**Product brief: 85 mm ducted FPV quadcopter for close filming**

**Who and why**
- Hobby pilots and small film crews fly slowly among people, indoors and out.
- They buy a plug-together kit from specialist shops and repair it themselves.
- Middle price: cost matters, but not before safe handling and a steady picture.

**Goals**
- 85 mm between diagonally opposite motors
- Rotors enclosed at the sides, with a soft outer edge; the nose may stay open for a camera
- A bump at 1.5 m/s harms neither people nor aircraft
- Live picture for the pilot, its view adjustable from level to 45° up
- Control and picture to 200 m

**Must carry**
- The owner's action camera: 49.4 x 21.4 x 12.7 mm with rounded ends, 14.9 mm over the lens. It weighs 18 g; allow for 26 g. It goes in and out without tools.
- The owner's 11.4 V, 450 mAh pack: 58 x 17 x 22 mm, 42 g, XT30 plug

**Targets**
- Outline within 160 x 160 mm
- 99 g with the 18 g camera, without the pack
- Lasting electrical power of about 140 W
- Thrust at least twice the heaviest take-off weight
- Three minutes' filming per pack
- Dry use, 0 to 35 °C
- No soldering by the owner

**Volume and maker**
- 500 kits a year
- A small drone firm with printers, a laser cutter, a router, a mill and an electronics bench. Its suppliers do moulding, casting, turning, sheet metal, springs, textiles and circuit boards.

## Design

## What the brief comes to

The heaviest take-off is about 172 g: 104 g of aircraft as printed, 26 g of camera and 42 g of pack. That is 1.69 N, or 0.42 N per rotor, and twice the weight asks 0.84 N of each.

A bump at 1.5 m/s carries 0.5 x 0.17 x 1.5² = 0.19 J. If 4 mm of padding absorbs it, the mean force is 48 N and everything aboard feels about 280 m/s².

## Rotors that fit into 85 mm

Motors 85 mm apart on the diagonal stand 60.1 mm from their neighbours, which limits the propeller.

| Choice | Taken | Alternative | Why the alternative loses |
|---|---|---|---|
| Propeller | 50.3 mm, four blades | 63.5 mm | Wider than the 60.1 mm spacing |
| | | 40 mm | Ideal hover power rises by 50.3/40, a quarter |
| Guard | Full ducts | Thin hoops | Lighter, but fingers reach the blades from the side |
| Frame | Metal plate under a printed shell | All printed | Ribs of the same section sag over 2 mm at full thrust |
| Pack | On top | Underneath | Its 22 mm height needs legs about 20 mm long |

The duct bore is 52.5 mm, so the tips have 1.1 mm as drawn, less the print's error. The wall is 1.45 mm, and the mouth flares to 55.2 mm at the rim. Rims 60.6 mm across just merge with their neighbours, making one tied ring frame. The blades stay below the rim.

The motors are bought 1202.5 outrunners of 8,000 rpm per volt, driving directly. Torque per ampere is 60/(2π x 8,000) = 1.19 mNm: 3.6 mNm at 3 A lasting, 7.1 mNm at the 6 A limit. At that limit the propeller should lift 1.08 N, an estimate still to be tested. Each shaft runs in two 1.5 x 4 x 2 mm ball bearings.

## A stiff floor under a printed shell

The bottom plate holds the motors. Each hangs between two ribs, 2.8 mm wide and 1.5 mm thick, that run to the tips of a central star. Ignoring help from the corner spoke, each rib takes 0.54 N at 27 mm. That gives 14 MPa and a sag of 0.06 mm in aluminium, so the propeller hardly leans toward its duct. Carbon laminate would weigh less, but a plain woven sheet is soft at 45° to its fibres, and this plate has members both along the axes and on the diagonals. Aluminium 7075 is equally stiff every way; we pay for that in grams.

The duct body is PETG. It holds screw threads, and it keeps a thin wall away from the blades better than an elastomer would. It is also more likely to crack in a hard crash. It prints with the rim on the bed, so walls, bosses and camera lugs rise without support.

## The soft edge

A foam ring 17 mm high surrounds the ducts, tucked under the overhanging rim. It reaches the floor and so serves as the landing foot, with the plate's screw heads 1.2 mm clear. It is at least 8 mm thick all round, also outside the cradle's bosses and the corner screws: foam gives about half its thickness, and 4 mm there would have to crush completely. A 25 mm opening at the nose clears the pilot camera.

## Two cameras at the nose

The pilot camera sits in a printed dome between two lugs. One M2 screw each side is both pivot and clamp. Shoulders on the lugs stop the dome at level and at 55°. The pivot is 59.5 mm ahead of centre, so a straight 3 mm driver passes the front ducts.

The action camera sits above in an elastic cradle tilted up 23°, which levels its view when the aircraft leans 23° into forward flight. Two screws hold the cradle to the body. Whether its TPU keeps the rotors' shaking out of the picture must be tested in flight, and may call for softer legs.

## Balance and power

With the heavy camera at the nose, we strap the pack 10 mm aft of centre. The centre of mass still lies about 8 mm ahead. Each front rotor then hovers at 0.42 x (1 + 8/30) = 0.53 N, needing 3.5 mNm of its 3.6. With the pack central, the centre of mass would lie a further 42 x 10/172 = 2.4 mm ahead.

The control board combines flight computer, receiver and four motor bridges on silicone grommets. Steel sleeves set the grommets' squeeze. The board loses an estimated 4 W at lasting load and relies on rotor air.

## Pieces

| Piece | Material | Process | What the process asks |
|---|---|---|---|
| Bottom plate, battery deck | Aluminium 7075-T6, 1.5 and 1.2 mm | Routed from sheet | Flat shapes, rounded inner corners |
| Duct body, camera pod | PETG | Filament printing | A flat face on the bed, no hanging features |
| Cradle | TPU | Injection moulding, two holes drilled | Draft, and a lip that strips off its core |
| Bumper | EVA foam | Laser-cut | One outline through the thickness |
| Battery pad | Rubber | Laser-cut | Self-adhesive sheet |
| Control board | FR4 | Circuit board, soldered | Parts on both sides |

At 500 a year, printing avoids a complicated mould for the ducts. The cradle earns a tool because its lip must stretch repeatedly, and a moulding has no layer seams to tear. Motors, propellers, pilot camera, transmitter, antenna, strap, plugs and screws are bought.

## Leads and aerials

Motor leads run inward through notches in the duct feet to plugs at the board's edge. Camera and transmitter leads pass between the ducts, in channels open from below. The transmitter's 5 V and control plugs have three and two pins, so they cannot be swapped. Its antenna rises through the tail deck, with the cable glued in a slit so that knocks do not reach the connector. Two receiver wires stand up at the tail, clear of the metal plates.

## Building and repairing it

1. Screw the motors to the plate, mount the board and plug in the motors.
2. Fit transmitter, antenna and pilot camera to the duct body.
3. Lower the body astride the leads, drive eight screws from below and connect the harnesses.
4. Add the deck with pad and strap, then the foam, glued at sides and tail only. Its nose ends fold back for the pivot screws.
5. Test the motors, press on the propellers, then fit the cradle, which overhangs the front pair.

Changing a motor means removing the deck and lifting the body, because its plug lies inside.

## Check against the brief

| Target | Verdict |
|---|---|
| 85 mm between motors | Met: 60.1 x √2 = 85 mm |
| 160 x 160 mm | Met: about 141 x 151 mm over the foam |
| Enclosed sides, soft edge | Met: the duct walls reach 0.5 mm above the blades and 9 mm below them, behind at least 8 mm of foam, with the nose open |
| 99 g with camera | Missed: 39 g bought, 56 g made and wired, 18 g camera, so 113 g; the printed body may add 9 g. Would 122 g suit the buyer, plus what stronger motors and larger plugs add? The flight sums allow for the 122 g alone |
| 26 g camera, 42 g pack | Missed by estimate: front rotors hover at 3.5 of 3.6 mNm, but the 23° lean takes 3.5/cos 23° = 3.8; motors and bridges must stand a quarter more, 4.8, lastingly, to cover the untested propeller and the weight that they and the plugs gain |
| Camera without tools | To be tested: it pushes in and out by hand, but the lip's force is not yet known |
| About 140 W lasting | Missed: 4 x 3 A x 11.4 V = 137 W needs full voltage, but with these propellers the motors take only part of it at 3 A; their plugs are also rated at only 1 A, and hover already puts about 2.3 A through them, 2.9 A at the front. A melted plug would drop the aircraft, so they must be rated for 4.8/1.19 = 4 A lasting and 1.25 x 6 = 7.5 A at peak, and fit the 4.3 mm of height between plate and board. The model that follows doesn't have these plugs, the stronger motors and bridges or the 7.5 A limit yet, and they hold up its release. As 140 W empties the pack in 5.1/140 x 60 = 2.2 minutes, would the buyer drop this target? |
| Twice the weight in thrust | To be tested: 4.3/1.69 = 2.5 estimated, but in level flight the front rotors' limit leaves 1.08/0.53 = 2.0, with nothing to spare for heavier motors and plugs, so the 6 A limit must rise to 7.5 A |
| Three minutes | To be tested: 5.1 Wh gives 100 W for three minutes; ideal hover takes 16 W |
| 1.5 m/s bump | To be tested: the foam is at least 2 x 4 = 8 mm thick all round, so that it can give the 4 mm, but PETG may crack, and whether 48 N hurts a face or an eye has still to be worked out |
| View from level to 45° | Tilt met: 0 to 55° between stops. Whether the cradle shows at the top of a steep view, or the foam at the sides of a level one, is to be tested |
| 200 m radio | To be tested |
| 0 to 35 °C, dry | To be tested: the board overheats under load without rotor air, so the controller stops all rotors when one is blocked |
| No soldering | Met: all the owner's connections plug in, as the stronger motor plugs must too |
| Middle price | Not costed: parts, printing and the cradle's mould must be priced for 500 kits a year before release |

design.py (build123d, millimetres) builds the pieces and their assembly, and ends with product, the parts list, where each made piece names the folder of its shop programs. Its other words: bodies: what moves as one, the first standing still; joins: how the copies of a body hold; joints: a tree, each at 0 in the pose drawn; holds_by: the pair that keeps a setting, or hand, or load; stops: copies that meet at the end of a range; cables: drawn only; order: each copy with the way it comes from, and how far; show: about six seconds of the product at work; prop: only held or worked on; in_place: wound, tied or threaded where it sits; yearly: how many are made in a year; spec: the ratings, loads, sizes and flows of such a product; drives: what moves each axis; tools: tool points with their payload; balances: it walks, flies, swims or balances. Part 1 of 2:

FILE: design.py
"""An 85 mm ducted filming quadcopter. The nose points to -y, the aircraft's left is +x."""
import math

from build123d import *


# Layout
WHEELBASE = 85
MOTOR_XY = WHEELBASE / 2 / math.sqrt(2)
FOOT_Z, PLATE_T = 4, 1.5  # the motors and the ducts stand on the plate
PLATE_Z = FOOT_Z - PLATE_T
RIM_Z = 18.5
STACK_SQUARE = 25.5  # whoop board standard, turned 45 degrees
STACK_R = STACK_SQUARE / math.sqrt(2)
M2, M2_PITCH, M2_CLEAR, M2_PILOT = 2, 0.4, 2.2, 1.7
HEAD_D, HEAD_H = 3.5, 1.3  # JIS B 1111 pan head, M2

# Bottom plate
PAD_R, SPOKE_W, SPOKE_REACH, EYE_R = 7.2, 3, 28.7, 2.8
RIB_W, RIB_AT, RIB_R = 2.8, 30.7, 120
STAR_R, PLATE_FILLET = 27.2, 1
RELIEF_R, RELIEF_BOSS_R, RELIEF_FILLET = 5.2, 2.1, 0.85
VENTS = [(0, 30.5, 2.5), (6, 21.5, 2.2), (-6, 21.5, 2.2)]  # y, length, width
WINDOW_FROM, WINDOW_TO, WINDOW_W = 9.5, 15.4, 13  # front window, 0.6 clear of the USB socket
BACK_WINDOW = [(6.2, 10.8), (2.6, 15.2), (-2.6, 15.2), (-6.2, 10.8)]
CORNER_XY = MOTOR_XY + SPOKE_REACH / math.sqrt(2)

# Duct body
BORE_R, DUCT_R, LIP_R, LIP_T, LIP_EDGE = 26.25, 27.7, 30.3, 1.5, 0.6
FLARE_R, FLARE_H = 27.6, 2.6
LIP_Z = RIM_Z - LIP_T
WAIST_R, WAIST_HOLE_X, WAIST_SEAT_D = 40, 48.3, 3.6
BOSS_R, PILOT_DEPTH = 2.4, 7.5
SIDE_WEB_FROM, SIDE_WEB_TO, SIDE_WEB_W = 26, 35.5, 8
NOTCH_L, NOTCH_W, NOTCH_Z = 10, 21, 10.6
POST_ROOM_R = 2.7
TIE_BOSS_Z, TIE_BOSS_W, TIE_BOSS_L, TIE_PILOT = 11, 7, 5, 6.3
NOSE_WEB_Y = -43
LUG_X, LUG_T, LUG_Y, LUG_ROOT_Y, LUG_KNEE_Z, LUG_TOP_Y, LUG_BLEND = 9.3, 2.2, -65, -46, 11, -58.5, 2.5
STOP_W, PIVOT_SINK = 1.2, 0.5  # the sunk heads let the pivot screws reach 2 mm into the camera
NOSE_BOSS, NOSE_BOSS_R, NOSE_BOSS_Z = (24.6, -63.4), 2.9, 13
TAIL_EAR, TAIL_EAR_R = (32.3, 62.6), 2.7
TAIL_Y, TAIL_EDGE = 60, 3.2
TAIL_FROM, TAIL_T = 38, 2.1
TAIL_Z = RIM_Z - TAIL_T
TAIL_WINDOW = [(0, 44.9), (5, 51.4), (-5, 51.4)]
COAX_SEAT, COAX_SEAT_W = (-4.8, 51.2), 1.2  # a slit at the window's corner holds the antenna's cable
COLLAR_R, COLLAR_H, COAX_BEND = 2.4, 2.1, 3.4  # the slit goes on under the deck, round the cable's bend

# Bumper
FOAM_T = 17
NOSE_GAP = 25
FOAM_EDGE = [(15, -69.8, 5), (23.5, -77.5, 11), (72.4, -51.5, 13), (60, -1, 70), (71.8, 45, 13), (40.6, 76.2, 14), (18, 74.6, 40)]  # x, y, radius; leaves at least 8 mm of foam all round
TAIL_BAY = [(26, 55.5), (19.6, 66.4)]
FOAM_PLAY, TONGUE_X = 0.3, 36

# Battery deck, pad and strap
DECK_T, DECK_EDGE_R, DECK_EAR_R = 1.2, 29.2, 2.8
DECK_Z = RIM_Z + DECK_T
STRAP_W, STRAP_T = 14, 1.2
PACK_H, PACK_Y = 22, 10  # 3S 450 mAh, 58 x 17 x 22, strapped on toward the tail to balance the action camera
SLOT_X, SLOT_W, SLOT_L = 7, 2, 15.6
LEAD_WAY, LEAD_WAY_L, LEAD_WAY_W, LEAD_WAY_ANGLE = (10.2, 8.6), 4.4, 2.2, -43  # beside the pack and behind the strap, between the deck and the duct's lip
GRIP_W, GRIP_L, GRIP_T, GRIP_CORNER = 11, 20, 2, 3  # keeps the pack off the screw heads
STRAP_RISE = [(-9.2, 22.8), (-13.6, 28)]  # x, z
STRAP_LIE, STRAP_LOOP = 4, [(15, 22.8), (16, 26.4), (13.8, 30.8), (8.4, 36.6), (0.5, 41.4), (-6, 43.2)]
BUCKLE_AT, BUCKLE_LEAN, BUCKLE_L, BUCKLE_W, BUCKLE_T, BUCKLE_GAP, BUCKLE_BAR = (-12, 36.4), 24, 11.5, 19, 3.6, 3.4, 2

# Motor 1202.5, heights from its foot
BELL_R, BELL_FROM, RING_TO = 7, 2.3, 6.4
CAP_Z, CAP_TOP, SEAT_R, SEAT_Z, CAP_VENTS = 7, 8.4, 2.8, 10, 9
STATOR_R, STATOR_T, STATOR_Z, SLOTS, POLES = 6, 2.5, 3.3, 9, 12
AIR_GAP, RING_T, MAGNET_H, MAGNET_ARC = 0.15, 0.45, 3, 22
BASE_T, TUBE_R, TUBE_Z, MOTOR_PCD = 2, 2.4, 6.2, 9
SHAFT_D, SHAFT_FROM, MOTOR_L = 1.5, -0.4, 14.5
BEARING_D, BEARING_W, BEARING_Z = 4, 2, (0.8, 4.2)  # 681X ZZ
CLIP_T, WASHER_T, GROOVE_D = 0.3, 0.2, 1.1

# Propeller 2 x 2 inch, four blades
PROP_D, BLADES, HUB_H, HUB_L, HUB_W, HUB_HOLES = 50.3, 4, 4.5, 9.4, 7.2, 5
HUB_BORE = SHAFT_D - 0.01  # pressed on the shaft
BLADE = [  # distance out, leading and trailing edge across, their heights, greatest thickness
    (2.0, 2.4, -2.4, 3.2, 1.1, 1.9),
    (6.0, 3.7, -2.7, 3.7, 0.7, 1.4),
    (10.0, 5.1, -3.3, 3.8, -0.4, 1.1),
    (14.0, 5.3, -4.0, 3.9, -0.5, 0.9),
    (18.0, 4.1, -4.7, 3.9, 0.1, 0.75),
    (22.0, 1.8, -5.5, 3.9, 1.1, 0.6),
    (26.0, -1.2, -6.4, 3.9, 2.2, 0.45),
]
BLADE_CAMBER, BLADE_TAIL, HUB_EDGE = 0.04, 0.15, 0.3  # camber as a share of the chord; the trailing edge's thickness
ROTORS = [(-1, 1, 1, 28), (-1, -1, -1, 33), (1, 1, -1, 10), (1, -1, 1, 68)]  # side, end, hand (1: anticlockwise from above), blade angle

# Pilot camera and pod; z along the lens, from the pivot
PIVOT_Y, PIVOT_Z, TILT = -59.5, 10.8, 25  # ahead of the ducts, so that a straight 3 mm driver passes them
TILT_RANGE = (0, 55)
CAMERA_W, CAMERA_BOARD_Z, CAMERA_BOARD_T = 14, -2.4, 1
HOLDER_W, HOLDER_Z, EAR_W, EAR_THREAD = 9, 1.8, 3.6, 2.6
LENS_D, LENS_FROM, LENS_TO = 9.2, 4.4, 7.8
NECK_D, NECK_PITCH, NECK_FROM, SENSOR_W, SENSOR_T = 7, 0.35, -0.8, 4.4, 0.7  # M7 lens mount
MENU_SOCKET, MENU_SOCKET_X, CAMERA_PADS = (4.6, 3.2, 3.6), -0.6, [(3.4 + 1.2 * k, 5.6) for k in range(3)]
POD_FACE_R, POD_FACE_Z, POD_WAIST_Z, POD_PLAY = 6.4, 7, 0, 0.3

# Action camera and cradle; z along the lens, from the cradle's back
GO_L, GO_W, GO_T, GO_EDGE = 49.4, 21.4, 12.7, 3.6  # Insta360 GO, 14.9 thick over its lens
GO_LENS_X, GO_LENS_D, GO_LENS_H, GO_MIC_X = -14.4, 13.4, 2.2, -4.8
GO_BEZEL_W, GO_BEZEL_H, GO_LENS_RINGS, GO_RING_Z = 0.6, 1, (8.8, 4.4, 2), 1.4
BUTTON_X, BUTTON_D, BUTTON_HOLE = 14.4, 7, 9
CRADLE_WALL, CRADLE_GRIP, CRADLE_LIP, CRADLE_LEAD = 1.7, 0.1, 2.4, 0.5  # the pocket is stretched by the grip on each side and at the lip
CRADLE_T, CRADLE_EDGE, CRADLE_BACK_EDGE = CRADLE_WALL + GO_T + 0.7, 2.4, 1.2
CRADLE_PARTING, CRADLE_DRAFT = 7.5, 1
CRADLE_Y, CRADLE_Z, CRADLE_TILT = -41.9, 34.3, 23
CRADLE_VENTS, CRADLE_VENT_W, CRADLE_VENT_FROM, CRADLE_VENT_TO, CRADLE_VENT_PITCH = 3, 4, 3.6, 12.4, 9
CRADLE_CORE, CRADLE_CORE_L, CRADLE_CORE_W = (10, -13.8), 6, 2.4  # hollows the legs from behind
CRADLE_FOOT_H, POD_ROOM_R, ARCH_W, ARCH_Z = 4.6, 10.8, 5, 22.6
STAND = [  # height, and the left half of the stand's outline there
    (RIM_Z, [(9, -56.6), (23.4, -65.8), (26.4, -61.4), (10, -48.6)]),
    (RIM_Z + CRADLE_FOOT_H - 0.2, [(9, -56.6), (23.4, -65.8), (26.4, -61.4), (10, -46.6)]),
    (RIM_Z + CRADLE_FOOT_H + 1.6, [(8, -55.8), (19.4, -60.8), (22, -56.4), (11, -45.8)]),
    (RIM_Z + 11.5, [(7, -54.4), (14.6, -55.4), (17, -50.4), (12, -43.4)]),
]

# Control board and its stack
FC_W, FC_T, FC_Z, FC_EAR_R, FC_MOUTH = 28.5, 1, 8.3, 2.9, 2.6
GROMMET_D, GROMMET_NECK, SLEEVE_D, SLEEVE_BORE = 4.8, 3.5, 2.5, 2.1  # each post seats on a sleeve, which sets its grommet's squeeze
NUT_AF, NUT_H, POST_L = 4, 1.6, 7
POST_Z = RIM_Z - POST_L
MOTOR_SOCKETS = [(-6, 12.4, 90), (-12.4, 6, 180), (12.4, -6, 0), (6, -12.4, 270)]  # middle pin and mouth, on the board; rotors 1 to 4
USB_Y, USB_SOCKET = 11.6, (7.5, 2.5, 4.9)  # Micro-B, upright: wide, thick, high; it looks down through the plate's front window
CAMERA_SOCKET = (-4.7, -5.3)  # on the board
BATTERY_PADS = [(12.6, 3.6), (12.6, 0.6)]  # plus and minus
CAN_D, CAN_L, CAN_LEAD, CAN_PITCH, CAN_LIFT = 6.3, 8, 0.5, 2.5, 1.4  # the bulk capacitor lies over the small parts
CAN_AT, CAN_REACH, CAN_HOLE = (12.7, 7), 3, 0.7  # between its holes; from there to the can
HARNESS_PADS = [(7.6 - 1.5 * k, 13) for k in range(5)]  # 5 V, ground, video, control, ground
AERIAL_PADS = [(9.4, 11.8), (10.7, 10.2)]
MOTOR_PITCH, SIGNAL_PITCH = 1.25, 1  # Molex PicoBlade and JST SH
MOTOR_SOCKET, MOTOR_SOCKET_FACE = (5.6, 3.5, 4.2), 4.5  # wide, high, deep; its face from the pins
SIGNAL_SOCKET, SIGNAL_SOCKET_FACE = (5, 2.9, 4.2), 2.6
CONTROL_SOCKET = (SIGNAL_SOCKET[0] - SIGNAL_PITCH, *SIGNAL_SOCKET[1:])  # two pins, so that the transmitter's 5 V plug can't go into it
SOCKET_WALL, PLUG_IN, PLUG_OUT, PLUG_TIGHT = 0.5, 3, 1.2, 0.02

# Video transmitter
VTX_T, VTX_EAR_R, VTX_SIDE, VTX_BACK = 1, 2.7, 1.5, 2.7
SPACER_D, SPACER_L = 4, 5  # nylon keeps the transmitter's heat from the printed deck
VTX_Z = TAIL_Z - SPACER_L - VTX_T
VTX_CHIPS = [(-11.4, 58.8, 5, 5, 0.9), (-11.8, 54.8, 2, 1.2, 0.6), (5.8, 54.6, 2, 1.2, 0.9), (5.8, 57.2, 2, 1.2, 0.9), (6.2, 60.6, 2.6, 2, 1),
             *[(x, y, 1, 0.5, 0.4) for x in (-7.2, -5.4) for y in (58, 59.4, 60.8)]]  # on the underside: x, y, long, wide, high
VTX_PADS, VTX_PAD_D = [(-7.2, 55), (-4.8, 55)], 1.2
VTX_SOCKET_X, VTX_SOCKET_Y, UFL_X, UFL_Y = 9.5, 59.2, 1, 49.2
UFL_D, UFL_BASE, UFL_H, UFL_MATED, UFL_EXIT = 2, 0.4, 1.25, 2.4, 1.6  # Hirose U.FL; the cable leaves its plug sideways
ANTENNA = [(*COAX_SEAT, RIM_Z), (-5, 55.8, 27.5), (-7, 62.4, 36.6)]
ANTENNA_TIP = (-18.6, 63, 63.6)
DIPOLE = [(1.4, -0.5), (1.4, 4), (2.4, 5.5), (2.4, 16.5), (1.4, 18), (1.4, 21.5), (0.25, 21.5)]  # radius, distance along the dipole
COAX_D = 1.13

# Battery plug, XT30
XT30_W, XT30_T, XT30_L, XT30_DEEP, XT30_PITCH, XT30_PIN, XT30_CUP = 10.2, 5.2, 10.5, 6.5, 5, 2, 2.4
XT30_AT, XT30_TURN = (24.4, 16.8, 29.6), (0, 42, -12)

# Wires
WIRE_D, AERIAL_D, BATTERY_WIRE_D, WIRE_PITCH, WIRE_BEND = 0.7, 0.5, 1.7, 0.85, 2.7
PHASE_WIRE_D, TWIST_R = 1, 0.62  # AWG 26, the thickest that the motor plugs take
CHANNEL_X, CHANNEL_Z = 1.7, 5.4  # the leads lie one above another beside the tie screws

# Screw lengths
MOTOR_SCREW_L, PIVOT_SCREW_L, VTX_SCREW_L, STACK_SCREW_L, FRAME_SCREW_L, TIE_SCREW_L = 3.5, 6, 10, 12, 8, 14

MOTORS = [(side * MOTOR_XY, end * MOTOR_XY) for side, end, _, _ in ROTORS]
CORNERS = [(side * CORNER_XY, end * CORNER_XY) for side, end, _, _ in ROTORS]
SIDES = [(MOTOR_XY, 0), (-MOTOR_XY, 0)]
TIES = [(0, MOTOR_XY), (0, -MOTOR_XY)]
STACK = [(STACK_R, 0), (0, STACK_R), (-STACK_R, 0), (0, -STACK_R)]
MOTOR_HOLES = [(MOTOR_PCD / 2, 0), (0, MOTOR_PCD / 2), (-MOTOR_PCD / 2, 0), (0, -MOTOR_PCD / 2)]
VTX_HOLES = [(0, TAIL_Y - STACK_R), (STACK_R, TAIL_Y), (-STACK_R, TAIL_Y)]
NOSE_BOSSES = [NOSE_BOSS, (-NOSE_BOSS[0], NOSE_BOSS[1])]
TAIL_EARS = [TAIL_EAR, (-TAIL_EAR[0], TAIL_EAR[1])]
FC_PLACE = Pos(0, 0, FC_Z) * Rot(0, 0, 45)
CAMERA_PLACE = Pos(0, PIVOT_Y, PIVOT_Z) * Rot(90 - TILT, 0, 0)
CRADLE_PLACE = Pos(0, CRADLE_Y, CRADLE_Z) * Rot(90 - CRADLE_TILT, 0, 0)
LEAD_PLACE = Pos(LEAD_WAY) * Rot(0, 0, LEAD_WAY_ANGLE)  # x along the notch, y toward the duct
XT30_PLACE = Pos(XT30_AT) * Rot(*XT30_TURN)
COAX_WAY = (Vector(COAX_SEAT) - Vector(UFL_X, UFL_Y)).normalized()
UP, DOWN = [0, 0, 1], [0, 0, -1]
ON_FLOOR = (Align.CENTER, Align.CENTER, Align.MIN)


def level(z):
    return Plane.XY.offset(z)


def corners(sketch, inside):
    """The sharp corners of a sketch: those that point into the material, or out of it."""
    face = sketch.faces()[0]
    found = []
    for vertex in face.vertices():
        ways = [e.tangent_at(0) if (e @ 0 - Vector(vertex)).length < 1e-4 else -e.tangent_at(1)
                for e in face.edges() if min((e @ t - Vector(vertex)).length for t in (0, 1)) < 1e-4 and not e.is_closed]
        if len(ways) == 2 and ways[0].get_angle(ways[1]) < 174:
            if face.is_inside(Vector(vertex) + (ways[0] + ways[1]).normalized() * 0.05) != inside:
                found.append(vertex)
    return found


def make_bottom_plate():
    with BuildPart() as plate:
        with BuildSketch() as plan:
            Rectangle(2 * MOTOR_XY, 2 * MOTOR_XY)
            with Locations(*MOTORS):
                Circle(STAR_R, mode=Mode.SUBTRACT)
            with BuildSketch(mode=Mode.PRIVATE) as rib:
                with Locations((RIB_AT + RIB_R, 0)):
                    Circle(RIB_R + RIB_W / 2)
                    Circle(RIB_R - RIB_W / 2, mode=Mode.SUBTRACT)
                Rectangle(WHEELBASE, 2 * (MOTOR_XY - 3), mode=Mode.INTERSECT)
            with PolarLocations(0, 4):
                add(rib.sketch)
            with PolarLocations((WHEELBASE + SPOKE_REACH) / 2, 4, 45):
                Rectangle(SPOKE_REACH, SPOKE_W)
            with Locations(*MOTORS):
                Circle(PAD_R)
            with Locations(*CORNERS):
                Circle(EYE_R)
            with Locations(*SIDES, *TIES):
                Circle(EYE_R - 0.2)
            fillet(corners(plan.sketch, inside=True), PLATE_FILLET)
        extrude(amount=PLATE_T)
        with BuildSketch(mode=Mode.PRIVATE) as relief:  # frees the shaft's end and cools the windings
            Circle(RELIEF_R)
            with Locations(*MOTOR_HOLES):
                Circle(RELIEF_BOSS_R, mode=Mode.SUBTRACT)
            fillet(corners(relief.sketch, inside=False), RELIEF_FILLET)
        with BuildSketch(mode=Mode.PRIVATE) as windows:  # the front one takes the micro USB plug
            with BuildLine():
                arc = ThreePointArc((-WINDOW_W / 2, -WINDOW_FROM), (0, -WINDOW_TO), (WINDOW_W / 2, -WINDOW_FROM))
                Line(arc @ 1, arc @ 0)
            make_face()
            Polygon(*BACK_WINDOW, align=None)
            fillet(windows.vertices(), PLATE_FILLET)
        with BuildSketch():
            with Locations(*MOTORS):
                add(relief.sketch)
            add(windows.sketch)
            for y, length, width in VENTS:
                with Locations((0, y)):
                    SlotOverall(length, width)
            with Locations(*CORNERS, *SIDES, *TIES, *STACK):
                Circle(M2_CLEAR / 2)
            with Locations(*MOTORS), Locations(*MOTOR_HOLES):
                Circle(M2_CLEAR / 2)
        extrude(amount=PLATE_T, mode=Mode.SUBTRACT)
    return plate.part


def make_duct_body():
    waist_x = MOTOR_XY + math.sqrt((LIP_R + WAIST_R) ** 2 - MOTOR_XY ** 2)
    touch_x = MOTOR_XY + (waist_x - MOTOR_XY) * LIP_R / (LIP_R + WAIST_R)
    with BuildPart() as body:
        # The rim: four rings, tied by the waists, the nose web and the tail deck
        with BuildSketch(level(LIP_Z)) as rim:
            Rectangle(2 * touch_x, 2 * MOTOR_XY)
            with Locations((waist_x, 0), (-waist_x, 0)):
                Circle(WAIST_R, mode=Mode.SUBTRACT)
            with Locations(*MOTORS):
                Circle(LIP_R)
            Rectangle(2 * MOTOR_XY, -NOSE_WEB_Y, align=(Align.CENTER, Align.MAX))
            with BuildSketch(mode=Mode.PRIVATE) as tail:
                Rectangle(2 * (STACK_R + TAIL_EDGE), TAIL_Y + TAIL_EDGE, align=(Align.CENTER, Align.MIN))
                fillet(tail.vertices(), TAIL_EDGE - 0.2)
            add(tail.sketch)
            with Locations(*[(x, y - TAIL_EAR_R) for x, y in TAIL_EARS]):
                SlotCenterToCenter(2 * TAIL_EAR_R, 2 * TAIL_EAR_R, 90)
            fillet([v for v in corners(rim.sketch, inside=True) if v.Y > 0], 1.5)
        extrude(amount=LIP_T)
        chamfer(body.faces().sort_by(Axis.Z)[-1].edges(), LIP_EDGE)
        with BuildSketch(level(LIP_Z)):  # the board bay
            Circle(STACK_R)
            with Locations(*MOTORS):
                Circle(LIP_R, mode=Mode.SUBTRACT)
            with Locations(*STACK):
                Circle(POST_ROOM_R)
            with Locations(LEAD_PLACE * Pos(0, -LEAD_WAY_W / 2)):
                RectangleRounded(LEAD_WAY_L, 2 * LEAD_WAY_W, 0.9)
        extrude(amount=LIP_T, mode=Mode.SUBTRACT)
        # Duct walls, corner bosses and the webs that take the side screws
        with BuildSketch(level(FOOT_Z)):
            with Locations(*MOTORS):
                Circle(DUCT_R)
            with Locations(*CORNERS):
                Circle(BOSS_R)
            with PolarLocations((SIDE_WEB_FROM + SIDE_WEB_TO) / 2, 2):
                Rectangle(SIDE_WEB_TO - SIDE_WEB_FROM, SIDE_WEB_W)
        extrude(amount=LIP_Z - FOOT_Z)
        with BuildSketch(level(TIE_BOSS_Z)):  # the tie screws reach up to these, through channels for the leads that are open from below
            with Locations(*TIES):
                Rectangle(TIE_BOSS_W, TIE_BOSS_L)
        extrude(amount=LIP_Z - TIE_BOSS_Z)
        with Locations(*[(x, y, TIE_BOSS_Z) for x, y in TIES]):
            Cylinder(M2_PILOT / 2, TIE_PILOT, align=ON_FLOOR, mode=Mode.SUBTRACT)
            Cone(M2_CLEAR / 2 + 0.2, M2_PILOT / 2, M2_PITCH, align=ON_FLOOR, mode=Mode.SUBTRACT)
        with BuildSketch(level(LIP_Z)):  # the tail deck is thicker than the rim
            add(tail.sketch)
            Rectangle(WHEELBASE, 2 * TAIL_FROM, mode=Mode.SUBTRACT)
        extrude(amount=LIP_T - TAIL_T)
        with Locations((*COAX_SEAT, TAIL_Z - COLLAR_H)):
            Cylinder(COLLAR_R, COLLAR_H, align=ON_FLOOR)
        with BuildSketch(level(NOSE_BOSS_Z)):
            with Locations(*[(x, y + 2 * NOSE_BOSS_R) for x, y in NOSE_BOSSES]):
                SlotCenterToCenter(4 * NOSE_BOSS_R, 2 * NOSE_BOSS_R, 90)
        extrude(amount=RIM_Z - NOSE_BOSS_Z)
        # Camera lugs, blended into the front ducts
        with BuildPart(mode=Mode.PRIVATE) as lug:
            with BuildSketch(Plane.YZ.offset(LUG_X)) as cheek:
                with BuildLine():
                    Polyline((LUG_TOP_Y, RIM_Z), (LUG_ROOT_Y, RIM_Z), (LUG_ROOT_Y, FOOT_Z), (LUG_Y, FOOT_Z), (LUG_Y, LUG_KNEE_Z))
                    RadiusArc((LUG_Y, LUG_KNEE_Z), (LUG_TOP_Y, RIM_Z), 12)
                make_face()
                fillet(cheek.vertices().group_by(Axis.X)[0].sort_by(Axis.Y)[0], 1.5)
            extrude(amount=LUG_T)
            with BuildSketch(Plane.YZ.offset(LUG_X)):  # the pod's back meets this shoulder at both ends of its tilt
                Polygon((LUG_Y, FOOT_Z), (LUG_ROOT_Y + 1, FOOT_Z), (LUG_ROOT_Y + 1, RIM_Z), (LUG_Y, RIM_Z), align=None)
                for angle in TILT_RANGE:
                    with Locations(Pos(PIVOT_Y, PIVOT_Z) * Rot(0, 0, -angle) * Pos(-CAMERA_BOARD_Z, 0)):
                        Rectangle(50, 50, align=(Align.MAX, Align.CENTER), mode=Mode.SUBTRACT)
            extrude(amount=-STOP_W)
            blend_x = LUG_X + LUG_T + LUG_BLEND
            blend_y = -MOTOR_XY - math.sqrt((DUCT_R + LUG_BLEND) ** 2 - (MOTOR_XY - blend_x) ** 2)
            with BuildSketch(level(FOOT_Z)):
                Polygon((LUG_X + LUG_T, blend_y), (blend_x, blend_y), (blend_x + 2, blend_y + 4), (LUG_X + LUG_T, LUG_ROOT_Y), align=None)
                with Locations((blend_x, blend_y)):
                    Circle(LUG_BLEND, mode=Mode.SUBTRACT)
            extrude(amount=LIP_Z - FOOT_Z)
            with BuildSketch(level(LIP_Z)):
                Polygon((LUG_X + 1, LUG_TOP_Y + 1), (NOSE_BOSS[0], NOSE_BOSS[1] + 1), (NOSE_BOSS[0], LUG_ROOT_Y), (LUG_X + 1, LUG_ROOT_Y), align=None)
            extrude(amount=LIP_T)
            with Locations(Plane.YZ.offset(LUG_X + LUG_T)), Locations((PIVOT_Y, PIVOT_Z)):
                CounterBoreHole(M2_CLEAR / 2, HEAD_D / 2 + 0.25, PIVOT_SINK, LUG_T)
        add([lug.part, lug.part.mirror(Plane.YZ)])
        # Bores with flared mouths
        with BuildPart(mode=Mode.PRIVATE) as bore:
            with BuildSketch(Plane.XZ):
                with BuildLine():
                    wall = Line((BORE_R, 0), (BORE_R, RIM_Z - FLARE_H))
                    TangentArc(wall @ 1, (FLARE_R, RIM_Z), tangent=wall % 1)
                    Polyline((FLARE_R, RIM_Z), (0, RIM_Z), (0, 0), (BORE_R, 0))
                make_face()
            revolve(axis=Axis.Z)
        with Locations(*MOTORS):
            add(bore.part, mode=Mode.SUBTRACT)
        with BuildSketch(level(FOOT_Z)):  # ways for the motor plugs
            with PolarLocations(WHEELBASE / 2 - BORE_R, 4, 45):
                Rectangle(NOTCH_L, NOTCH_W)
        extrude(amount=NOTCH_Z - FOOT_Z, mode=Mode.SUBTRACT)
        with BuildSketch(level(FOOT_Z)):
            with Locations(*CORNERS, *SIDES):
                Circle(M2_PILOT / 2)
        extrude(amount=PILOT_DEPTH, mode=Mode.SUBTRACT)
        with BuildSketch(level(RIM_Z)):
            with Locations(*NOSE_BOSSES, *TAIL_EARS, (WAIST_HOLE_X, 0), (-WAIST_HOLE_X, 0)):
                Circle(M2_PILOT / 2)
            with Locations(*VTX_HOLES):
                Circle(M2_CLEAR / 2)
            with BuildLine():
                FilletPolyline(*TAIL_WINDOW, radius=0.6, close=True)
            make_face()
        extrude(amount=FOOT_Z - RIM_Z, mode=Mode.SUBTRACT)
        bend = Vector(*COAX_SEAT, TAIL_Z) - COAX_WAY * COAX_BEND
        with BuildSketch(Plane(bend, x_dir=COAX_WAY)) as slit:
            SlotCenterToCenter(2 * COAX_BEND, COAX_SEAT_W)
            split(bisect_by=Plane.YZ)
        extrude(amount=TAIL_T, mode=Mode.SUBTRACT)
        revolve(slit.sketch, Axis(bend, Vector(UP).cross(COAX_WAY)), 90, mode=Mode.SUBTRACT)
        with Locations((WAIST_HOLE_X, 0, RIM_Z), (-WAIST_HOLE_X, 0, RIM_Z)):
            CounterSinkHole(M2_PILOT / 2, WAIST_SEAT_D / 2, LIP_T, 90)
    return body.part


def make_bumper():
    with BuildPart() as bumper:
        with BuildSketch() as plan:
            edge = FOAM_EDGE + [(-x, y, radius) for x, y, radius in reversed(FOAM_EDGE)]
            Polygon(*[(x, y) for x, y, _ in edge], align=None)
            for x, y, radius in edge:
                fillet(plan.vertices().sort_by_distance((x, y, 0))[0], radius)
            with BuildSketch(mode=Mode.PRIVATE) as room:
                with Locations(*MOTORS):
                    Circle(DUCT_R)
                Rectangle(2 * TONGUE_X, 2 * MOTOR_XY)
                Rectangle(NOSE_GAP, WHEELBASE, align=(Align.CENTER, Align.MAX))
                Polygon((0, 0), *TAIL_BAY, *[(-x, y) for x, y in reversed(TAIL_BAY)], align=None)
                with Locations(*CORNERS):
                    Circle(EYE_R + FOAM_PLAY)
                with Locations(*[(x, y + 2 * NOSE_BOSS_R) for x, y in NOSE_BOSSES]):
                    SlotCenterToCenter(4 * NOSE_BOSS_R, 2 * NOSE_BOSS_R + FOAM_PLAY, 90)
                sharp = corners(room.sketch, inside=True)
                fillet([v for v in sharp if abs(abs(v.X) - NOSE_GAP / 2) < 0.1], LUG_BLEND)
                fillet([v for v in corners(room.sketch, inside=True) if abs(abs(v.X) - TONGUE_X) < 0.1], 1.5)
            add(room.sketch, mode=Mode.SUBTRACT)
        extrude(amount=FOAM_T)
    return bumper.part


def make_battery_deck():
    with BuildPart() as deck:
        with BuildSketch() as plan:
            Circle(STACK_R + DECK_EAR_R)
            with Locations(*MOTORS):
                Circle(DECK_EDGE_R, mode=Mode.SUBTRACT)
            fillet(corners(plan.sketch, inside=False), 1.8)
            with Locations(LEAD_PLACE * Pos(0, LEAD_WAY_W / 2)):
                RectangleRounded(LEAD_WAY_L + 0.4, 2 * LEAD_WAY_W, 1, mode=Mode.SUBTRACT)
            with Locations((SLOT_X, 0), (-SLOT_X, 0)):
                SlotOverall(SLOT_L, SLOT_W, 90, mode=Mode.SUBTRACT)
            with Locations(*STACK):
                Circle(M2_CLEAR / 2, mode=Mode.SUBTRACT)
        extrude(amount=DECK_T)
    return deck.part


def make_battery_pad():
    with BuildPart() as pad:
        with BuildSketch():
            RectangleRounded(GRIP_W, GRIP_L, GRIP_CORNER)
        extrude(amount=GRIP_T)
    return pad.part


def make_battery_strap():
    under, over = RIM_Z - STRAP_T / 2, DECK_Z + STRAP_T / 2
    way = Vector(0, 1).rotate(Axis.Z, -BUCKLE_LEAN)
    low, high = ([Vector(BUCKLE_AT) + way * side * reach for reach in (BUCKLE_GAP / 2 + STRAP_T / 2, BUCKLE_GAP / 2 + BUCKLE_BAR)] for side in (-1, 1))
    with BuildPart() as strap:
        with BuildSketch(Plane.XZ):
            with BuildLine(mode=Mode.PRIVATE) as run:
                Line(*low)
                Spline((-SLOT_X, DECK_Z), *STRAP_RISE, low[1], tangents=[(0, 1), way], tangent_scalars=(1, 1))
                FilletPolyline((-SLOT_X, DECK_Z), (-SLOT_X, under), (SLOT_X, under), (SLOT_X, over), (SLOT_X + STRAP_LIE, over), radius=0.8)
                Spline((SLOT_X + STRAP_LIE, over), *STRAP_LOOP, high[1], tangents=[(1, 0), -way], tangent_scalars=(1, 1))
                Line(*high)
            add(Face(run.wire().offset_2d(STRAP_T / 2)))
        extrude(amount=STRAP_W / 2, both=True)
    return strap.part


def make_strap_buckle():
    """Two cheeks and two bars, over which the strap's ends lie."""
    with BuildPart() as buckle:
        with BuildSketch(Plane.XZ), Locations((STRAP_T / 2, 0)):
            SlotOverall(BUCKLE_L, BUCKLE_T, 90)
        extrude(amount=BUCKLE_W / 2, both=True)
        fillet(buckle.edges().filter_by(Plane.XZ), 0.6)
        Box(2 * BUCKLE_T, STRAP_W + 0.4, 2 * BUCKLE_L, mode=Mode.SUBTRACT)
        with BuildSketch(Plane.XZ), Locations((STRAP_T / 2, 0)), GridLocations(0, BUCKLE_GAP + BUCKLE_BAR, 1, 2):
            RectangleRounded(BUCKLE_T / 2 - 0.2, BUCKLE_BAR, 0.4, align=(Align.MIN, Align.CENTER))
        extrude(amount=STRAP_W / 2 + 0.5, both=True)
    return buckle.part


def make_motor_base():
    with BuildPart() as base:
        with BuildSketch() as foot:
            Circle(BELL_R - 0.3)
            with PolarLocations(BELL_R + 0.9, 4, 45):
                Circle(2.6, mode=Mode.SUBTRACT)
            with Locations(*MOTOR_HOLES):
                Circle(M2 / 2, mode=Mode.SUBTRACT)
            fillet(corners(foot.sketch, inside=False), 0.5)
        extrude(amount=BASE_T)
        Cylinder(TUBE_R + 0.3, STATOR_Z, align=ON_FLOOR)
        Cylinder(TUBE_R, TUBE_Z, align=ON_FLOOR)
        Cylinder(BEARING_D / 2, BEARING_Z[0] + BEARING_W, align=ON_FLOOR, mode=Mode.SUBTRACT)
        with Locations((0, 0, TUBE_Z)):
            CounterBoreHole(BEARING_D / 2 - 0.4, BEARING_D / 2, TUBE_Z - BEARING_Z[1])
    return base.part


def make_motor_stator():
    with BuildPart() as stator:
        with BuildSketch(level(STATOR_Z)):
            Circle(STATOR_R)
            Circle(STATOR_R - 0.45, mode=Mode.SUBTRACT)
            with PolarLocations(STATOR_R, SLOTS, 180 / SLOTS):
                Rectangle(2, 0.9, mode=Mode.SUBTRACT)
            with PolarLocations((TUBE_R + STATOR_R) / 2, SLOTS):
                Rectangle(STATOR_R - TUBE_R - 0.4, 1)
            Circle(TUBE_R + 0.6)
            Circle(TUBE_R, mode=Mode.SUBTRACT)
        extrude(amount=STATOR_T)
    return stator.part


def make_motor_winding():
    """Nine coils, one round each tooth, and the ring of wire that links them."""
    middle = STATOR_Z + STATOR_T / 2
    with BuildPart() as winding:
        with BuildPart(mode=Mode.PRIVATE) as coil:
            for x, width, height in ((TUBE_R + 0.7, 1.9, 3.7), (STATOR_R - 0.7, 3, 4.2)):
                with BuildSketch(Plane.YZ.offset(x)), Locations((0, middle)):
                    RectangleRounded(width, height, 0.7)
            loft()
            with Locations((STATOR_R / 2, 0, middle)):
                Box(STATOR_R, 1, STATOR_T, mode=Mode.SUBTRACT)
        with PolarLocations(0, SLOTS):
            add(coil.part)
        with BuildSketch(level(STATOR_Z - 0.5)):
            Circle(TUBE_R + 1.6)
            Circle(TUBE_R + 1, mode=Mode.SUBTRACT)
        extrude(amount=0.4)
    return winding.part


def ring(outer, inner, height):
    with BuildPart() as part:
        with BuildSketch():
            Circle(outer / 2)
            Circle(inner / 2, mode=Mode.SUBTRACT)
        extrude(amount=height)
    return part.part


def make_bearing_outer():
    return ring(BEARING_D, 2.7, BEARING_W)


def make_bearing_inner():
    return ring(2.6, SHAFT_D, BEARING_W)


def make_motor_ring():
    return ring(2 * BELL_R, 2 * (BELL_R - RING_T), RING_TO - BELL_FROM)


def make_motor_washer():
    return ring(2.6, SHAFT_D, WASHER_T)


def make_motor_clip():
    with BuildPart() as clip:
        with BuildSketch():
            Circle(1.4)
            Circle(GROOVE_D / 2, mode=Mode.SUBTRACT)
            Polygon((0, 0), (2, -1.6), (2, 1.6), align=None, mode=Mode.SUBTRACT)
        extrude(amount=CLIP_T)
    return clip.part


def make_motor_magnet():
    with BuildPart() as magnet:
        with BuildSketch(Plane.XZ), Locations((STATOR_R + AIR_GAP, STATOR_Z + STATOR_T / 2)):
            Rectangle(BELL_R - RING_T - STATOR_R - AIR_GAP, MAGNET_H, align=(Align.MIN, Align.CENTER))
        revolve(axis=Axis.Z, revolution_arc=MAGNET_ARC)
    return magnet.part


def make_motor_bell():
    with BuildPart() as bell:
        with BuildSketch(Plane.XZ):
            with BuildLine():
                Polyline((SEAT_R, CAP_TOP), (SHAFT_D / 2, CAP_TOP), (SHAFT_D / 2, TUBE_Z), (1.3, TUBE_Z), (1.3, CAP_Z),
                         (SEAT_R, CAP_Z + 0.5), (BELL_R - 1.2, CAP_Z - 0.1), (BELL_R - 0.7, RING_TO), (BELL_R, RING_TO), (BELL_R, CAP_Z - 0.2))
                RadiusArc((BELL_R, CAP_Z - 0.2), (SEAT_R, CAP_TOP), -7)
            make_face()
        revolve(axis=Axis.Z)
        with BuildSketch(mode=Mode.PRIVATE) as vent:
            Polygon((SEAT_R + 0.4, -0.7), (BELL_R - 0.7, -1.8), (BELL_R - 0.7, 1.8), (SEAT_R + 0.4, 0.7), align=None)
            fillet(vent.vertices(), 0.7)
        with BuildSketch(level(TUBE_Z)), PolarLocations(0, CAP_VENTS):
            add(vent.sketch)
        extrude(amount=SEAT_Z - TUBE_Z, mode=Mode.SUBTRACT)
        with BuildSketch(level(SEAT_Z)):  # the propeller's seat
            Circle(SEAT_R - 0.1)
            SlotCenterToCenter(HUB_HOLES, M2 + 0.8, 45)
            Circle(SHAFT_D / 2, mode=Mode.SUBTRACT)
        extrude(amount=CAP_Z + 0.7 - SEAT_Z)
        with Locations((0, 0, SEAT_Z)), PolarLocations(HUB_HOLES / 2, 2, 45):
            Hole(M2 / 2, 1.8)
    return bell.part


def make_motor_shaft():
    with BuildPart() as shaft:
        with Locations((0, 0, SHAFT_FROM)):
            Cylinder(SHAFT_D / 2, MOTOR_L, align=ON_FLOOR)
        chamfer(shaft.edges().filter_by(GeomType.CIRCLE), 0.3)
        with Locations((0, 0, BEARING_Z[0] - WASHER_T - CLIP_T)):
            add(ring(SHAFT_D + 1, GROOVE_D, CLIP_T), mode=Mode.SUBTRACT)
    return shaft.part


def aerofoil(row, hand):
    """Points (y, z) of a blade's section: from the trailing edge over the back, round the nose, and along the face. NACA four-digit thickness on an arched line."""
    _, lead, trail, high, low, thick = row
    nose, chord = Vector(lead, high), Vector(trail - lead, low - high)
    up, points = chord.normalized().rotate(Axis.Z, -90), []
    for k in range(-8, 9):
        t = (1 - math.cos(k * math.pi / 8)) / 2
        half = 5 * thick * (0.2969 * math.sqrt(t) - 0.126 * t - 0.3516 * t ** 2 + 0.2843 * t ** 3 - 0.1036 * t ** 4) + t * BLADE_TAIL / 2
        spot = nose + chord * t + up * (4 * BLADE_CAMBER * chord.length * t * (1 - t) - math.copysign(half, k))
        points.append((hand * spot.X, spot.Y))
    return points


def propeller(hand):
    with BuildPart() as prop:
        with BuildPart(mode=Mode.PRIVATE) as blade:
            for row in BLADE:
                with BuildSketch(Plane.YZ.offset(row[0])):
                    with BuildLine():
                        skin = Spline(*aerofoil(row, hand))
                        Line(skin @ 1, skin @ 0)
                    make_face()
            loft()
            Cylinder(PROP_D / 2, 4 * HUB_H, rotation=(0, 0, 180), mode=Mode.INTERSECT)
        with BuildSketch():
            SlotOverall(HUB_L, HUB_W, 45)
        extrude(amount=HUB_H)
        fillet(prop.edges().filter_by(Plane.XY), HUB_EDGE)
        with PolarLocations(0, BLADES):
            add(blade.part)
        with Locations((0, 0, HUB_H)):
            Hole(HUB_BORE / 2)
            with PolarLocations(HUB_HOLES / 2, 2, 45):
                Hole(M2 / 2)
        Cone(HUB_BORE / 2 + HUB_EDGE, HUB_BORE / 2, HUB_EDGE, align=ON_FLOOR, mode=Mode.SUBTRACT)
    return prop.part


def make_propeller_ccw():
    return propeller(1)


def make_propeller_cw():
    return propeller(-1)


def make_pilot_camera():
    """Caddx Ant: board, image sensor and lens holder, whose ears are tapped M2."""
    with BuildPart() as camera:
        with BuildSketch(level(CAMERA_BOARD_Z)):
            RectangleRounded(CAMERA_W, CAMERA_W, 0.5)
        extrude(amount=-CAMERA_BOARD_T)
        with BuildSketch(level(CAMERA_BOARD_Z)):
            RectangleRounded(HOLDER_W, HOLDER_W, 1)
            Rectangle(CAMERA_W, EAR_W)
            Circle(NECK_D / 2, mode=Mode.SUBTRACT)
        extrude(amount=HOLDER_Z - CAMERA_BOARD_Z)
        with Locations((0, 0, CAMERA_BOARD_Z)):
            Box(SENSOR_W, SENSOR_W, SENSOR_T, align=ON_FLOOR)
        for side in (1, -1):
            with Locations(Plane(origin=(side * CAMERA_W / 2, 0, 0), z_dir=(side, 0, 0))):
                Hole(M2 / 2, EAR_THREAD)
    return camera.part


def make_pilot_lens():
    with BuildPart() as lens:
        with BuildSketch(Plane.XZ):
            with BuildLine():
                Polyline((2.6, LENS_TO - 0.6), (3.6, LENS_TO - 0.6), (3.9, LENS_TO), (LENS_D / 2 - 0.3, LENS_TO), (LENS_D / 2, LENS_TO - 0.3), (LENS_D / 2, LENS_FROM),
                         (NECK_D / 2, LENS_FROM), (NECK_D / 2, NECK_FROM), (0, NECK_FROM), (0, LENS_TO))
                TangentArc((0, LENS_TO), (2.6, LENS_TO - 0.6), tangent=(1, 0))
            make_face()
        revolve(axis=Axis.Z)
    return lens.part


def make_camera_pod():
    with BuildPart() as pod:
        with BuildSketch(Plane.XZ):
            with BuildLine():
                Polyline((POD_FACE_R, POD_FACE_Z), ((LENS_D + POD_PLAY) / 2, POD_FACE_Z), ((LENS_D + POD_PLAY) / 2, CAMERA_BOARD_Z), (LUG_X + 0.2, CAMERA_BOARD_Z), (LUG_X + 0.2, POD_WAIST_Z))
                TangentArc((LUG_X + 0.2, POD_WAIST_Z), (POD_FACE_R, POD_FACE_Z), tangent=(0, 1))
            make_face()
        revolve(axis=Axis.Z)
        Box(2 * LUG_X, 4 * LUG_X, 4 * LUG_X, mode=Mode.INTERSECT)  # flats that rub on the lugs
        with BuildSketch(level(CAMERA_BOARD_Z)):
            RectangleRounded(HOLDER_W + 0.8, HOLDER_W + 0.8, 1)
            Rectangle(CAMERA_W + POD_PLAY, EAR_W + POD_PLAY)
        extrude(amount=HOLDER_Z + 0.4 - CAMERA_BOARD_Z, mode=Mode.SUBTRACT)
        Cylinder(M2_CLEAR / 2, 4 * LUG_X, rotation=(0, 90, 0), mode=Mode.SUBTRACT)
    return pod.part


def cradle_vents():
    with BuildSketch(Plane.XZ) as vents:
        with Locations((0, (CRADLE_VENT_FROM + CRADLE_VENT_TO) / 2)), GridLocations(CRADLE_VENT_PITCH, 0, CRADLE_VENTS, 1):
            RectangleRounded(CRADLE_VENT_W, CRADLE_VENT_TO - CRADLE_VENT_FROM, 0.8)
    return vents.sketch


def cradle_arch():
    """The room under the stand for the tilting pod, in the aircraft's coordinates."""
    with BuildPart() as arch:
        with BuildSketch(Plane.XZ.offset(-CRADLE_Y - GO_W / 2)), Locations((0, PIVOT_Z)):
            Circle(POD_ROOM_R)
            RectangleRounded(ARCH_W, 2 * (ARCH_Z - PIVOT_Z), 0.6)
        extrude(amount=2 * GO_W)
    return arch.part


def make_cradle():
    """One elastic pocket: the camera goes in from the front, one end first, under the lip."""
    room_l, room_w = GO_L - 2 * CRADLE_GRIP, GO_W - 2 * CRADLE_GRIP
    with BuildPart() as cradle:
        with BuildSketch(level(CRADLE_PARTING)) as waist:
            SlotOverall(room_l + 2 * CRADLE_WALL, room_w + 2 * CRADLE_WALL)
        extrude(amount=CRADLE_T - CRADLE_PARTING, taper=CRADLE_DRAFT)
        extrude(waist.sketch, amount=-CRADLE_PARTING, taper=CRADLE_DRAFT)
        fillet(cradle.faces().sort_by(Axis.Z)[-1].edges(), CRADLE_EDGE)
        fillet(cradle.faces().sort_by(Axis.Z)[0].edges(), CRADLE_BACK_EDGE)
        with BuildPart(mode=Mode.PRIVATE) as stand:  # in the aircraft's coordinates
            for z, half in STAND:
                with BuildSketch(level(z)) as floor:
                    Polygon(*half, *[(-x, y) for x, y in reversed(half)], align=None)
                    fillet(floor.vertices(), 1.6)
            loft(ruled=True)
            with BuildSketch(level(RIM_Z)), Locations(*NOSE_BOSSES):
                Circle(NOSE_BOSS_R)
            extrude(amount=CRADLE_FOOT_H)
            add(cradle_arch(), mode=Mode.SUBTRACT)
            with Locations(*[(x, y, RIM_Z + CRADLE_FOOT_H + 3) for x, y in NOSE_BOSSES]):
                CounterBoreHole(M2_CLEAR / 2, HEAD_D / 2 + 0.2, HEAD_H + 3, CRADLE_FOOT_H + 3)
        add(stand.part.moved(CRADLE_PLACE.inverse()))
        split(bisect_by=Plane.XY)
        with BuildSketch(), Locations(CRADLE_CORE, (-CRADLE_CORE[0], CRADLE_CORE[1])):
            SlotOverall(CRADLE_CORE_L, CRADLE_CORE_W)
        extrude(amount=CRADLE_PARTING - 0.5, taper=CRADLE_DRAFT, mode=Mode.SUBTRACT)
        with BuildPart(mode=Mode.PRIVATE) as room:
            with BuildSketch(level(CRADLE_WALL)):
                SlotOverall(room_l, room_w)
            extrude(amount=GO_T - CRADLE_GRIP)
            fillet(room.faces().sort_by(Axis.Z)[-1].edges(), GO_EDGE)
            fillet(room.faces().sort_by(Axis.Z)[0].edges(), CRADLE_BACK_EDGE)
        add(room.part, mode=Mode.SUBTRACT)
        with BuildSketch(level(CRADLE_PARTING)):
            SlotOverall(GO_L - 2 * CRADLE_LIP, GO_W - 2 * CRADLE_LIP)
        extrude(amount=CRADLE_T, mode=Mode.SUBTRACT)
        chamfer(cradle.faces().filter_by(Plane.XY).sort_by(Axis.Z)[-1].inner_wires()[0].edges(), CRADLE_LEAD)
        with Locations((BUTTON_X, 0, CRADLE_WALL)):  # a finger works the button here, and pushes the camera out
            Hole(BUTTON_HOLE / 2, CRADLE_WALL)
        extrude(cradle_vents(), amount=-room_w, mode=Mode.SUBTRACT)
    return cradle.part


def make_action_camera():
    with BuildPart() as camera:
        with BuildSketch(level(CRADLE_WALL)):
            SlotOverall(GO_L, GO_W)
        extrude(amount=GO_T)
        fillet(camera.edges().filter_by(Plane.XY), GO_EDGE)
        with Locations((GO_MIC_X, 0, CRADLE_WALL + GO_T)):
            Hole(0.35, 1)  # microphone
        with Locations((BUTTON_X, 0, CRADLE_WALL)):  # the seam round the button
            add(ring(BUTTON_D, BUTTON_D - 0.6, 0.4), mode=Mode.SUBTRACT)
    return camera.part


def make_action_lens():
    """Bezel and dome, with the seams between the rings of the barrel."""
    with BuildPart() as lens:
        with BuildSketch(Plane.XZ):
            with BuildLine():
                rim = Polyline((0, GO_LENS_H), (0, 0), (GO_LENS_D / 2, 0), (GO_LENS_D / 2, GO_BEZEL_H), (GO_LENS_D / 2 - GO_BEZEL_W, GO_BEZEL_H))
                TangentArc(rim @ 0, rim @ 1, tangent=(1, 0))
            make_face()
        revolve(axis=Axis.Z)
        for across in GO_LENS_RINGS:
            with Locations((0, 0, GO_RING_Z)):
                add(ring(across, across - 0.4, GO_LENS_H), mode=Mode.SUBTRACT)
    return lens.part


def make_video_antenna():
    """U.FL plug, coaxial cable and sleeved dipole."""
    way = Vector(ANTENNA_TIP) - Vector(ANTENNA[-1])
    across = way.cross(Vector(0, 1, 0))
    root = Vector(UFL_X, UFL_Y, VTX_Z + VTX_T + UFL_EXIT) + COAX_WAY * UFL_D / 2
    with BuildPart() as antenna:
        with BuildLine() as run:
            FilletPolyline(root, (*COAX_SEAT, root.Z), ANTENNA[0], radius=COAX_BEND)
            Spline(*ANTENNA, tangents=[(0, 0, 1), way.normalized()])
        with BuildSketch(Plane(origin=root, z_dir=COAX_WAY)):
            Circle(COAX_D / 2)
        sweep(path=run.line)
        with BuildSketch(Plane(origin=ANTENNA[-1], x_dir=across, z_dir=across.cross(way))):
            Polygon((0, DIPOLE[0][1]), *DIPOLE, (DIPOLE[-1][0], way.length), (0, way.length), align=None)
        revolve(axis=Axis(ANTENNA[-1], way))
        with Locations((UFL_X, UFL_Y, VTX_Z + VTX_T + UFL_BASE)):
            Cylinder(UFL_D / 2 + 0.4, UFL_MATED - UFL_BASE, align=ON_FLOOR)
            Cylinder(UFL_D / 2, UFL_H, align=ON_FLOOR, mode=Mode.SUBTRACT)
    return antenna.part


def make_antenna_socket():
    with BuildPart() as socket:
        Box(2.6, 2.6, UFL_BASE, align=ON_FLOOR)
        Cylinder(UFL_D / 2, UFL_H, align=ON_FLOOR)
        chamfer(socket.edges().group_by(Axis.Z)[-1], 0.15)
    return socket.part


def make_battery_plug():
    with BuildPart() as plug:
        with BuildSketch() as shell:
            Rectangle(XT30_W, XT30_T)
            fillet(shell.vertices().group_by(Axis.X)[-1], 2)  # the round side is minus
            fillet(shell.vertices().group_by(Axis.X)[0], 0.5)
        extrude(amount=XT30_L)
        with BuildSketch(level(XT30_L)):
            offset(shell.sketch, -0.6)
        extrude(amount=-XT30_DEEP, mode=Mode.SUBTRACT)
        with Locations((0, XT30_T / 2, 1.8), (0, -XT30_T / 2, 1.8)):  # finger grips
            Box(XT30_W - 4, 0.6, 2, mode=Mode.SUBTRACT)
        with GridLocations(XT30_PITCH, 0, 2, 1):
            Hole(XT30_PIN / 2)
    return plug.part


def make_battery_pin():
    with BuildPart() as pin:
        Cylinder(XT30_PIN / 2, XT30_L - 1, align=ON_FLOOR)
        fillet(pin.edges().group_by(Axis.Z)[-1], 0.7)
        with Locations((0, 0, -XT30_CUP / 2)):
            Cylinder(XT30_PIN / 2 + 0.1, XT30_CUP)
    return pin.part


def make_control_board():
    with BuildPart() as board:
        with BuildSketch() as plan:
            Rectangle(FC_W, FC_W)
            with GridLocations(STACK_SQUARE, STACK_SQUARE, 2, 2):
                Circle(FC_EAR_R)
                Circle(GROMMET_NECK / 2, mode=Mode.SUBTRACT)
            with PolarLocations(STACK_R + FC_EAR_R, 4, 45):  # the grommets slip in from the corners
                Rectangle(2 * FC_EAR_R, FC_MOUTH, mode=Mode.SUBTRACT)
            fillet(corners(plan.sketch, inside=True), 1)
            with Locations(CAN_AT), GridLocations(0, CAN_PITCH, 1, 2):
                Circle(CAN_HOLE / 2, mode=Mode.SUBTRACT)
        extrude(amount=FC_T)
    return board.part

def make_video_transmitter():
    reach = STACK_R + VTX_SIDE * math.sqrt(2)
    with BuildPart() as board:
        with BuildSketch() as plan:
            Polygon((0, TAIL_Y - reach), (STACK_R, TAIL_Y - reach + STACK_R), (STACK_R, TAIL_Y + VTX_BACK), (-STACK_R, TAIL_Y + VTX_BACK), (-STACK_R, TAIL_Y - reach + STACK_R), align=None)
            with Locations(*VTX_HOLES):
                Circle(VTX_EAR_R)
            fillet(corners(plan.sketch, inside=True), 1)
            with Locations(*VTX_HOLES):
                Circle(M2_CLEAR / 2, mode=Mode.SUBTRACT)
        extrude(amount=VTX_T)
        for x, y, long, wide, high in VTX_CHIPS:
            with Locations((x, y, -high)):
                Box(long, wide, high, align=ON_FLOOR)
        with BuildSketch(), Locations(*VTX_PADS):
            Circle(VTX_PAD_D / 2)
        extrude(amount=-0.1)
    return board.part


def make_usb_socket():
    """Its foot at z = 0, the plug comes from +z."""
    wide, thick, high = USB_SOCKET
    with BuildPart() as shell:
        with BuildSketch() as outline:
            Rectangle(wide, thick)
            chamfer(outline.vertices().group_by(Axis.Y)[-1], 0.9)
        extrude(amount=high)
        with BuildSketch(level(high)):
            offset(outline.sketch, -0.3, kind=Kind.INTERSECTION)
            with Locations((0, -0.3)):  # the tongue
                Rectangle(5, 0.6, mode=Mode.SUBTRACT)
        extrude(amount=-3.5, mode=Mode.SUBTRACT)
    return shell.part


def make_bulk_capacitor():
    """The can lies along -x; its two leads bend down through the board at x = 0."""
    axis_z = CAN_LIFT + CAN_D / 2
    with BuildPart() as can:
        with BuildSketch(Plane.YZ.offset(-CAN_REACH)), Locations((0, axis_z)):
            Circle(CAN_D / 2)
        extrude(amount=-CAN_L)
        fillet(can.edges().filter_by(GeomType.CIRCLE), 0.5)
        for y in (CAN_PITCH / 2, -CAN_PITCH / 2):
            with BuildLine() as lead:
                FilletPolyline((0, y, -FC_T), (0, y, axis_z), (-CAN_REACH - 1, y, axis_z), radius=1)
            with BuildSketch(level(-FC_T)), Locations((0, y)):
                Circle(CAN_LEAD / 2)
            sweep(path=lead.line)
    return can.part


def socket(size):
    """A wire-to-board socket: its face at z = 0, the plug comes from +z, the key way is on +y."""
    wide, high, deep = size
    with BuildPart() as shell:
        with BuildSketch():
            Rectangle(wide, high)
        extrude(amount=-deep)
        with BuildSketch():
            Rectangle(wide - 2 * SOCKET_WALL, high - 2 * SOCKET_WALL)
            with Locations((0, high / 2)):
                Rectangle(1.2, 3 * SOCKET_WALL)
        extrude(amount=-PLUG_IN, mode=Mode.SUBTRACT)
    return shell.part


def plug(size):
    wide, high, _ = size
    with BuildPart() as shell:
        with BuildSketch():
            Rectangle(wide - 2 * SOCKET_WALL + PLUG_TIGHT, high - 2 * SOCKET_WALL + PLUG_TIGHT)
            with Locations((0, high / 2 - SOCKET_WALL)):
                Rectangle(1, 1.6 * SOCKET_WALL)
        extrude(amount=-PLUG_IN)
        with BuildSketch():
            RectangleRounded(wide, high - 0.3, 0.3)
        extrude(amount=PLUG_OUT)
    return shell.part


def make_motor_socket():
    return socket(MOTOR_SOCKET)


def make_motor_plug():
    return plug(MOTOR_SOCKET)


def make_signal_socket():
    return socket(SIGNAL_SOCKET)


def make_signal_plug():
    return plug(SIGNAL_SOCKET)


def make_control_socket():
    return socket(CONTROL_SOCKET)


def make_control_plug():
    return plug(CONTROL_SOCKET)


def make_menu_socket():
    return socket(MENU_SOCKET)


def make_grommet():
    """Drawn as the post squeezes it, from 8 to the sleeve's 7.5."""
    with BuildPart() as grommet:
        add(ring(GROMMET_D, SLEEVE_D, POST_Z - FOOT_Z))
        chamfer(grommet.edges().filter_by(GeomType.CIRCLE).group_by(SortBy.RADIUS)[-1], 0.4)
        with Locations((0, 0, FC_Z - FOOT_Z)):
            add(ring(GROMMET_D + 1, GROMMET_NECK, FC_T), mode=Mode.SUBTRACT)
    return grommet.part


def make_sleeve():
    return ring(SLEEVE_D, SLEEVE_BORE, POST_Z - FOOT_Z)


def make_spacer():
    return ring(SPACER_D, M2_CLEAR, SPACER_L)


def hexagon(height):
    with BuildPart() as part:
        with BuildSketch():
            RegularPolygon(NUT_AF / 2, 6, major_radius=False)
            Circle(M2 / 2, mode=Mode.SUBTRACT)
        extrude(amount=height)
    return part.part


def make_nut():
    return hexagon(NUT_H)


def make_post():
    return hexagon(POST_L)


def screw(length):
    """M2 pan head with a cross recess; the head bears at z = 0."""
    with BuildPart() as part:
        Cylinder(HEAD_D / 2, HEAD_H, align=ON_FLOOR)
        fillet(part.edges().group_by(Axis.Z)[-1], 0.7)
        with BuildSketch(level(HEAD_H)):
            Rectangle(2.1, 0.5)
            Rectangle(0.5, 2.1)
        extrude(amount=-0.9, mode=Mode.SUBTRACT)
        with Locations((0, 0, -length / 2)):
            Cylinder(M2 / 2, length)
        chamfer(part.edges().group_by(Axis.Z)[0], 0.25)
    return part.part


# Where the plugs meet their sockets
MOTOR_PORTS = [FC_PLACE * Pos(x, y, -MOTOR_SOCKET[1] / 2) * Rot(0, 0, mouth) * Pos(MOTOR_SOCKET_FACE, 0, 0) * Rot(0, 90, 0) * Rot(0, 0, -90) for x, y, mouth in MOTOR_SOCKETS]
CAMERA_PORT = FC_PLACE * Pos(*CAMERA_SOCKET, FC_T + SIGNAL_SOCKET[2])
VTX_PORTS = [Pos(side * VTX_SOCKET_X, VTX_SOCKET_Y + SIGNAL_SOCKET_FACE, VTX_Z + VTX_T + SIGNAL_SOCKET[1] / 2) * Rot(-90, 0, 0) * Rot(0, 0, 180) for side in (1, -1)]


def point(place, *local):
    return (place * Pos(*local)).position


def heading(place, *local):
    return point(place, *local) - place.position


def wire(d, colour, points, start, end, last_on="frame"):
    """A cable through points; it leaves the first along start and reaches the last along end."""
    points = [Vector(p) for p in points]
    ways = [Vector(start), *[(b - a).normalized() + (c - b).normalized() for a, b, c in zip(points, points[1:], points[2:])], Vector(end)]
    bodies = ["frame"] * (len(points) - 1) + [last_on]
    rounded = lambda v: [round(c, 2) for c in v]
    return {"d": d, "finish": f"{colour} rubber", "through": [[body, rounded(p), rounded(w.normalized())] for body, p, w in zip(bodies, points, ways)]}


def bow(start, ahead, toward, count):
    """Points an eighth of a turn apart on a wire's tightest bend."""
    return [start + (ahead * math.sin(k * math.pi / 4) + toward * (1 - math.cos(k * math.pi / 4))) * WIRE_BEND for k in range(count)]


def motor_leads(motor, port):
    """Three phases, twisted, from the plug to the windings."""
    out = heading(port, 0, 0, 1)
    first, last = point(port, 0, 0, PLUG_OUT + 4.5), Vector(*motor, FOOT_Z + 1.2) - out * (BELL_R + 2)
    side, leads = out.cross(Vector(UP)), []
    for k in (-1, 0, 1):
        pin = point(port, k * MOTOR_PITCH, 0, PLUG_OUT)
        spread = round((pin - port.position).dot(side) / MOTOR_PITCH)
        twist = [(t, math.radians(90 - 120 * spread + 360 * t)) for t in (0, 0.25, 0.5, 0.75, 1)]
        middle = [first + (last - first) * t + (side * math.cos(a) + Vector(UP) * math.sin(a)) * TWIST_R for t, a in twist]
        end = Vector(*motor, FOOT_Z + 1.5) - out * (STATOR_R - 0.5) + side * PHASE_WIRE_D * spread
        leads.append(wire(PHASE_WIRE_D, "black", [pin, *middle, end], out, out))
    return leads


def camera_lead(k, colour):
    """Over the board, past the front post and the tie screw, and with a slack bow to the tilting camera."""
    pin, out = point(CAMERA_PORT, (k - 1) * SIGNAL_PITCH, 0, PLUG_OUT), heading(CAMERA_PORT, 0, -1, 0)
    z = CHANNEL_Z + WIRE_PITCH * (k + 2)
    way = [*bow(pin, Vector(UP), out, 3), (4 + 0.5 * k, -13.4, z + 7.2), (3.6, -19, z + 3.8), (CHANNEL_X, -26.5, z), (CHANNEL_X, -33.6, z),
           (1.2 + k, -41, 7.2), (2.4 + 1.1 * k, -49, 10.6)]
    return wire(WIRE_D, colour, [*way, point(CAMERA_PLACE, *CAMERA_PADS[k], CAMERA_BOARD_Z - CAMERA_BOARD_T)], UP, heading(CAMERA_PLACE, 0, 0, 1), "camera")


def video_lead(k, colour, port, pin):
    """Past the rear post and the tie screw, under the transmitter and round its back edge."""
    pad, end = point(FC_PLACE, *HARNESS_PADS[k], FC_T), point(port, pin * SIGNAL_PITCH, 0, PLUG_OUT)
    x, z, low = WIRE_PITCH * (2 - k), CHANNEL_Z + WIRE_PITCH * k, end.Z - 2 * WIRE_BEND
    way = [pad, (pad.X + 0.1 + 0.3 * k, pad.Y + 1.5 + 0.2 * k, z + 6), (-3.5, 19.4, z + 5.6), (-2.3, 23.4, z + 2.4),
           (-CHANNEL_X, 27.4, z), (-CHANNEL_X, 32.8, z), (x, 41, low - 0.6), (1.5 * x, 47, low - 0.4), (end.X * 0.92, 57, low), *bow(end, Vector(0, 1, 0), Vector(DOWN), 5)[::-1]]
    return wire(WIRE_D, colour, way, UP, (0, -1, 0))
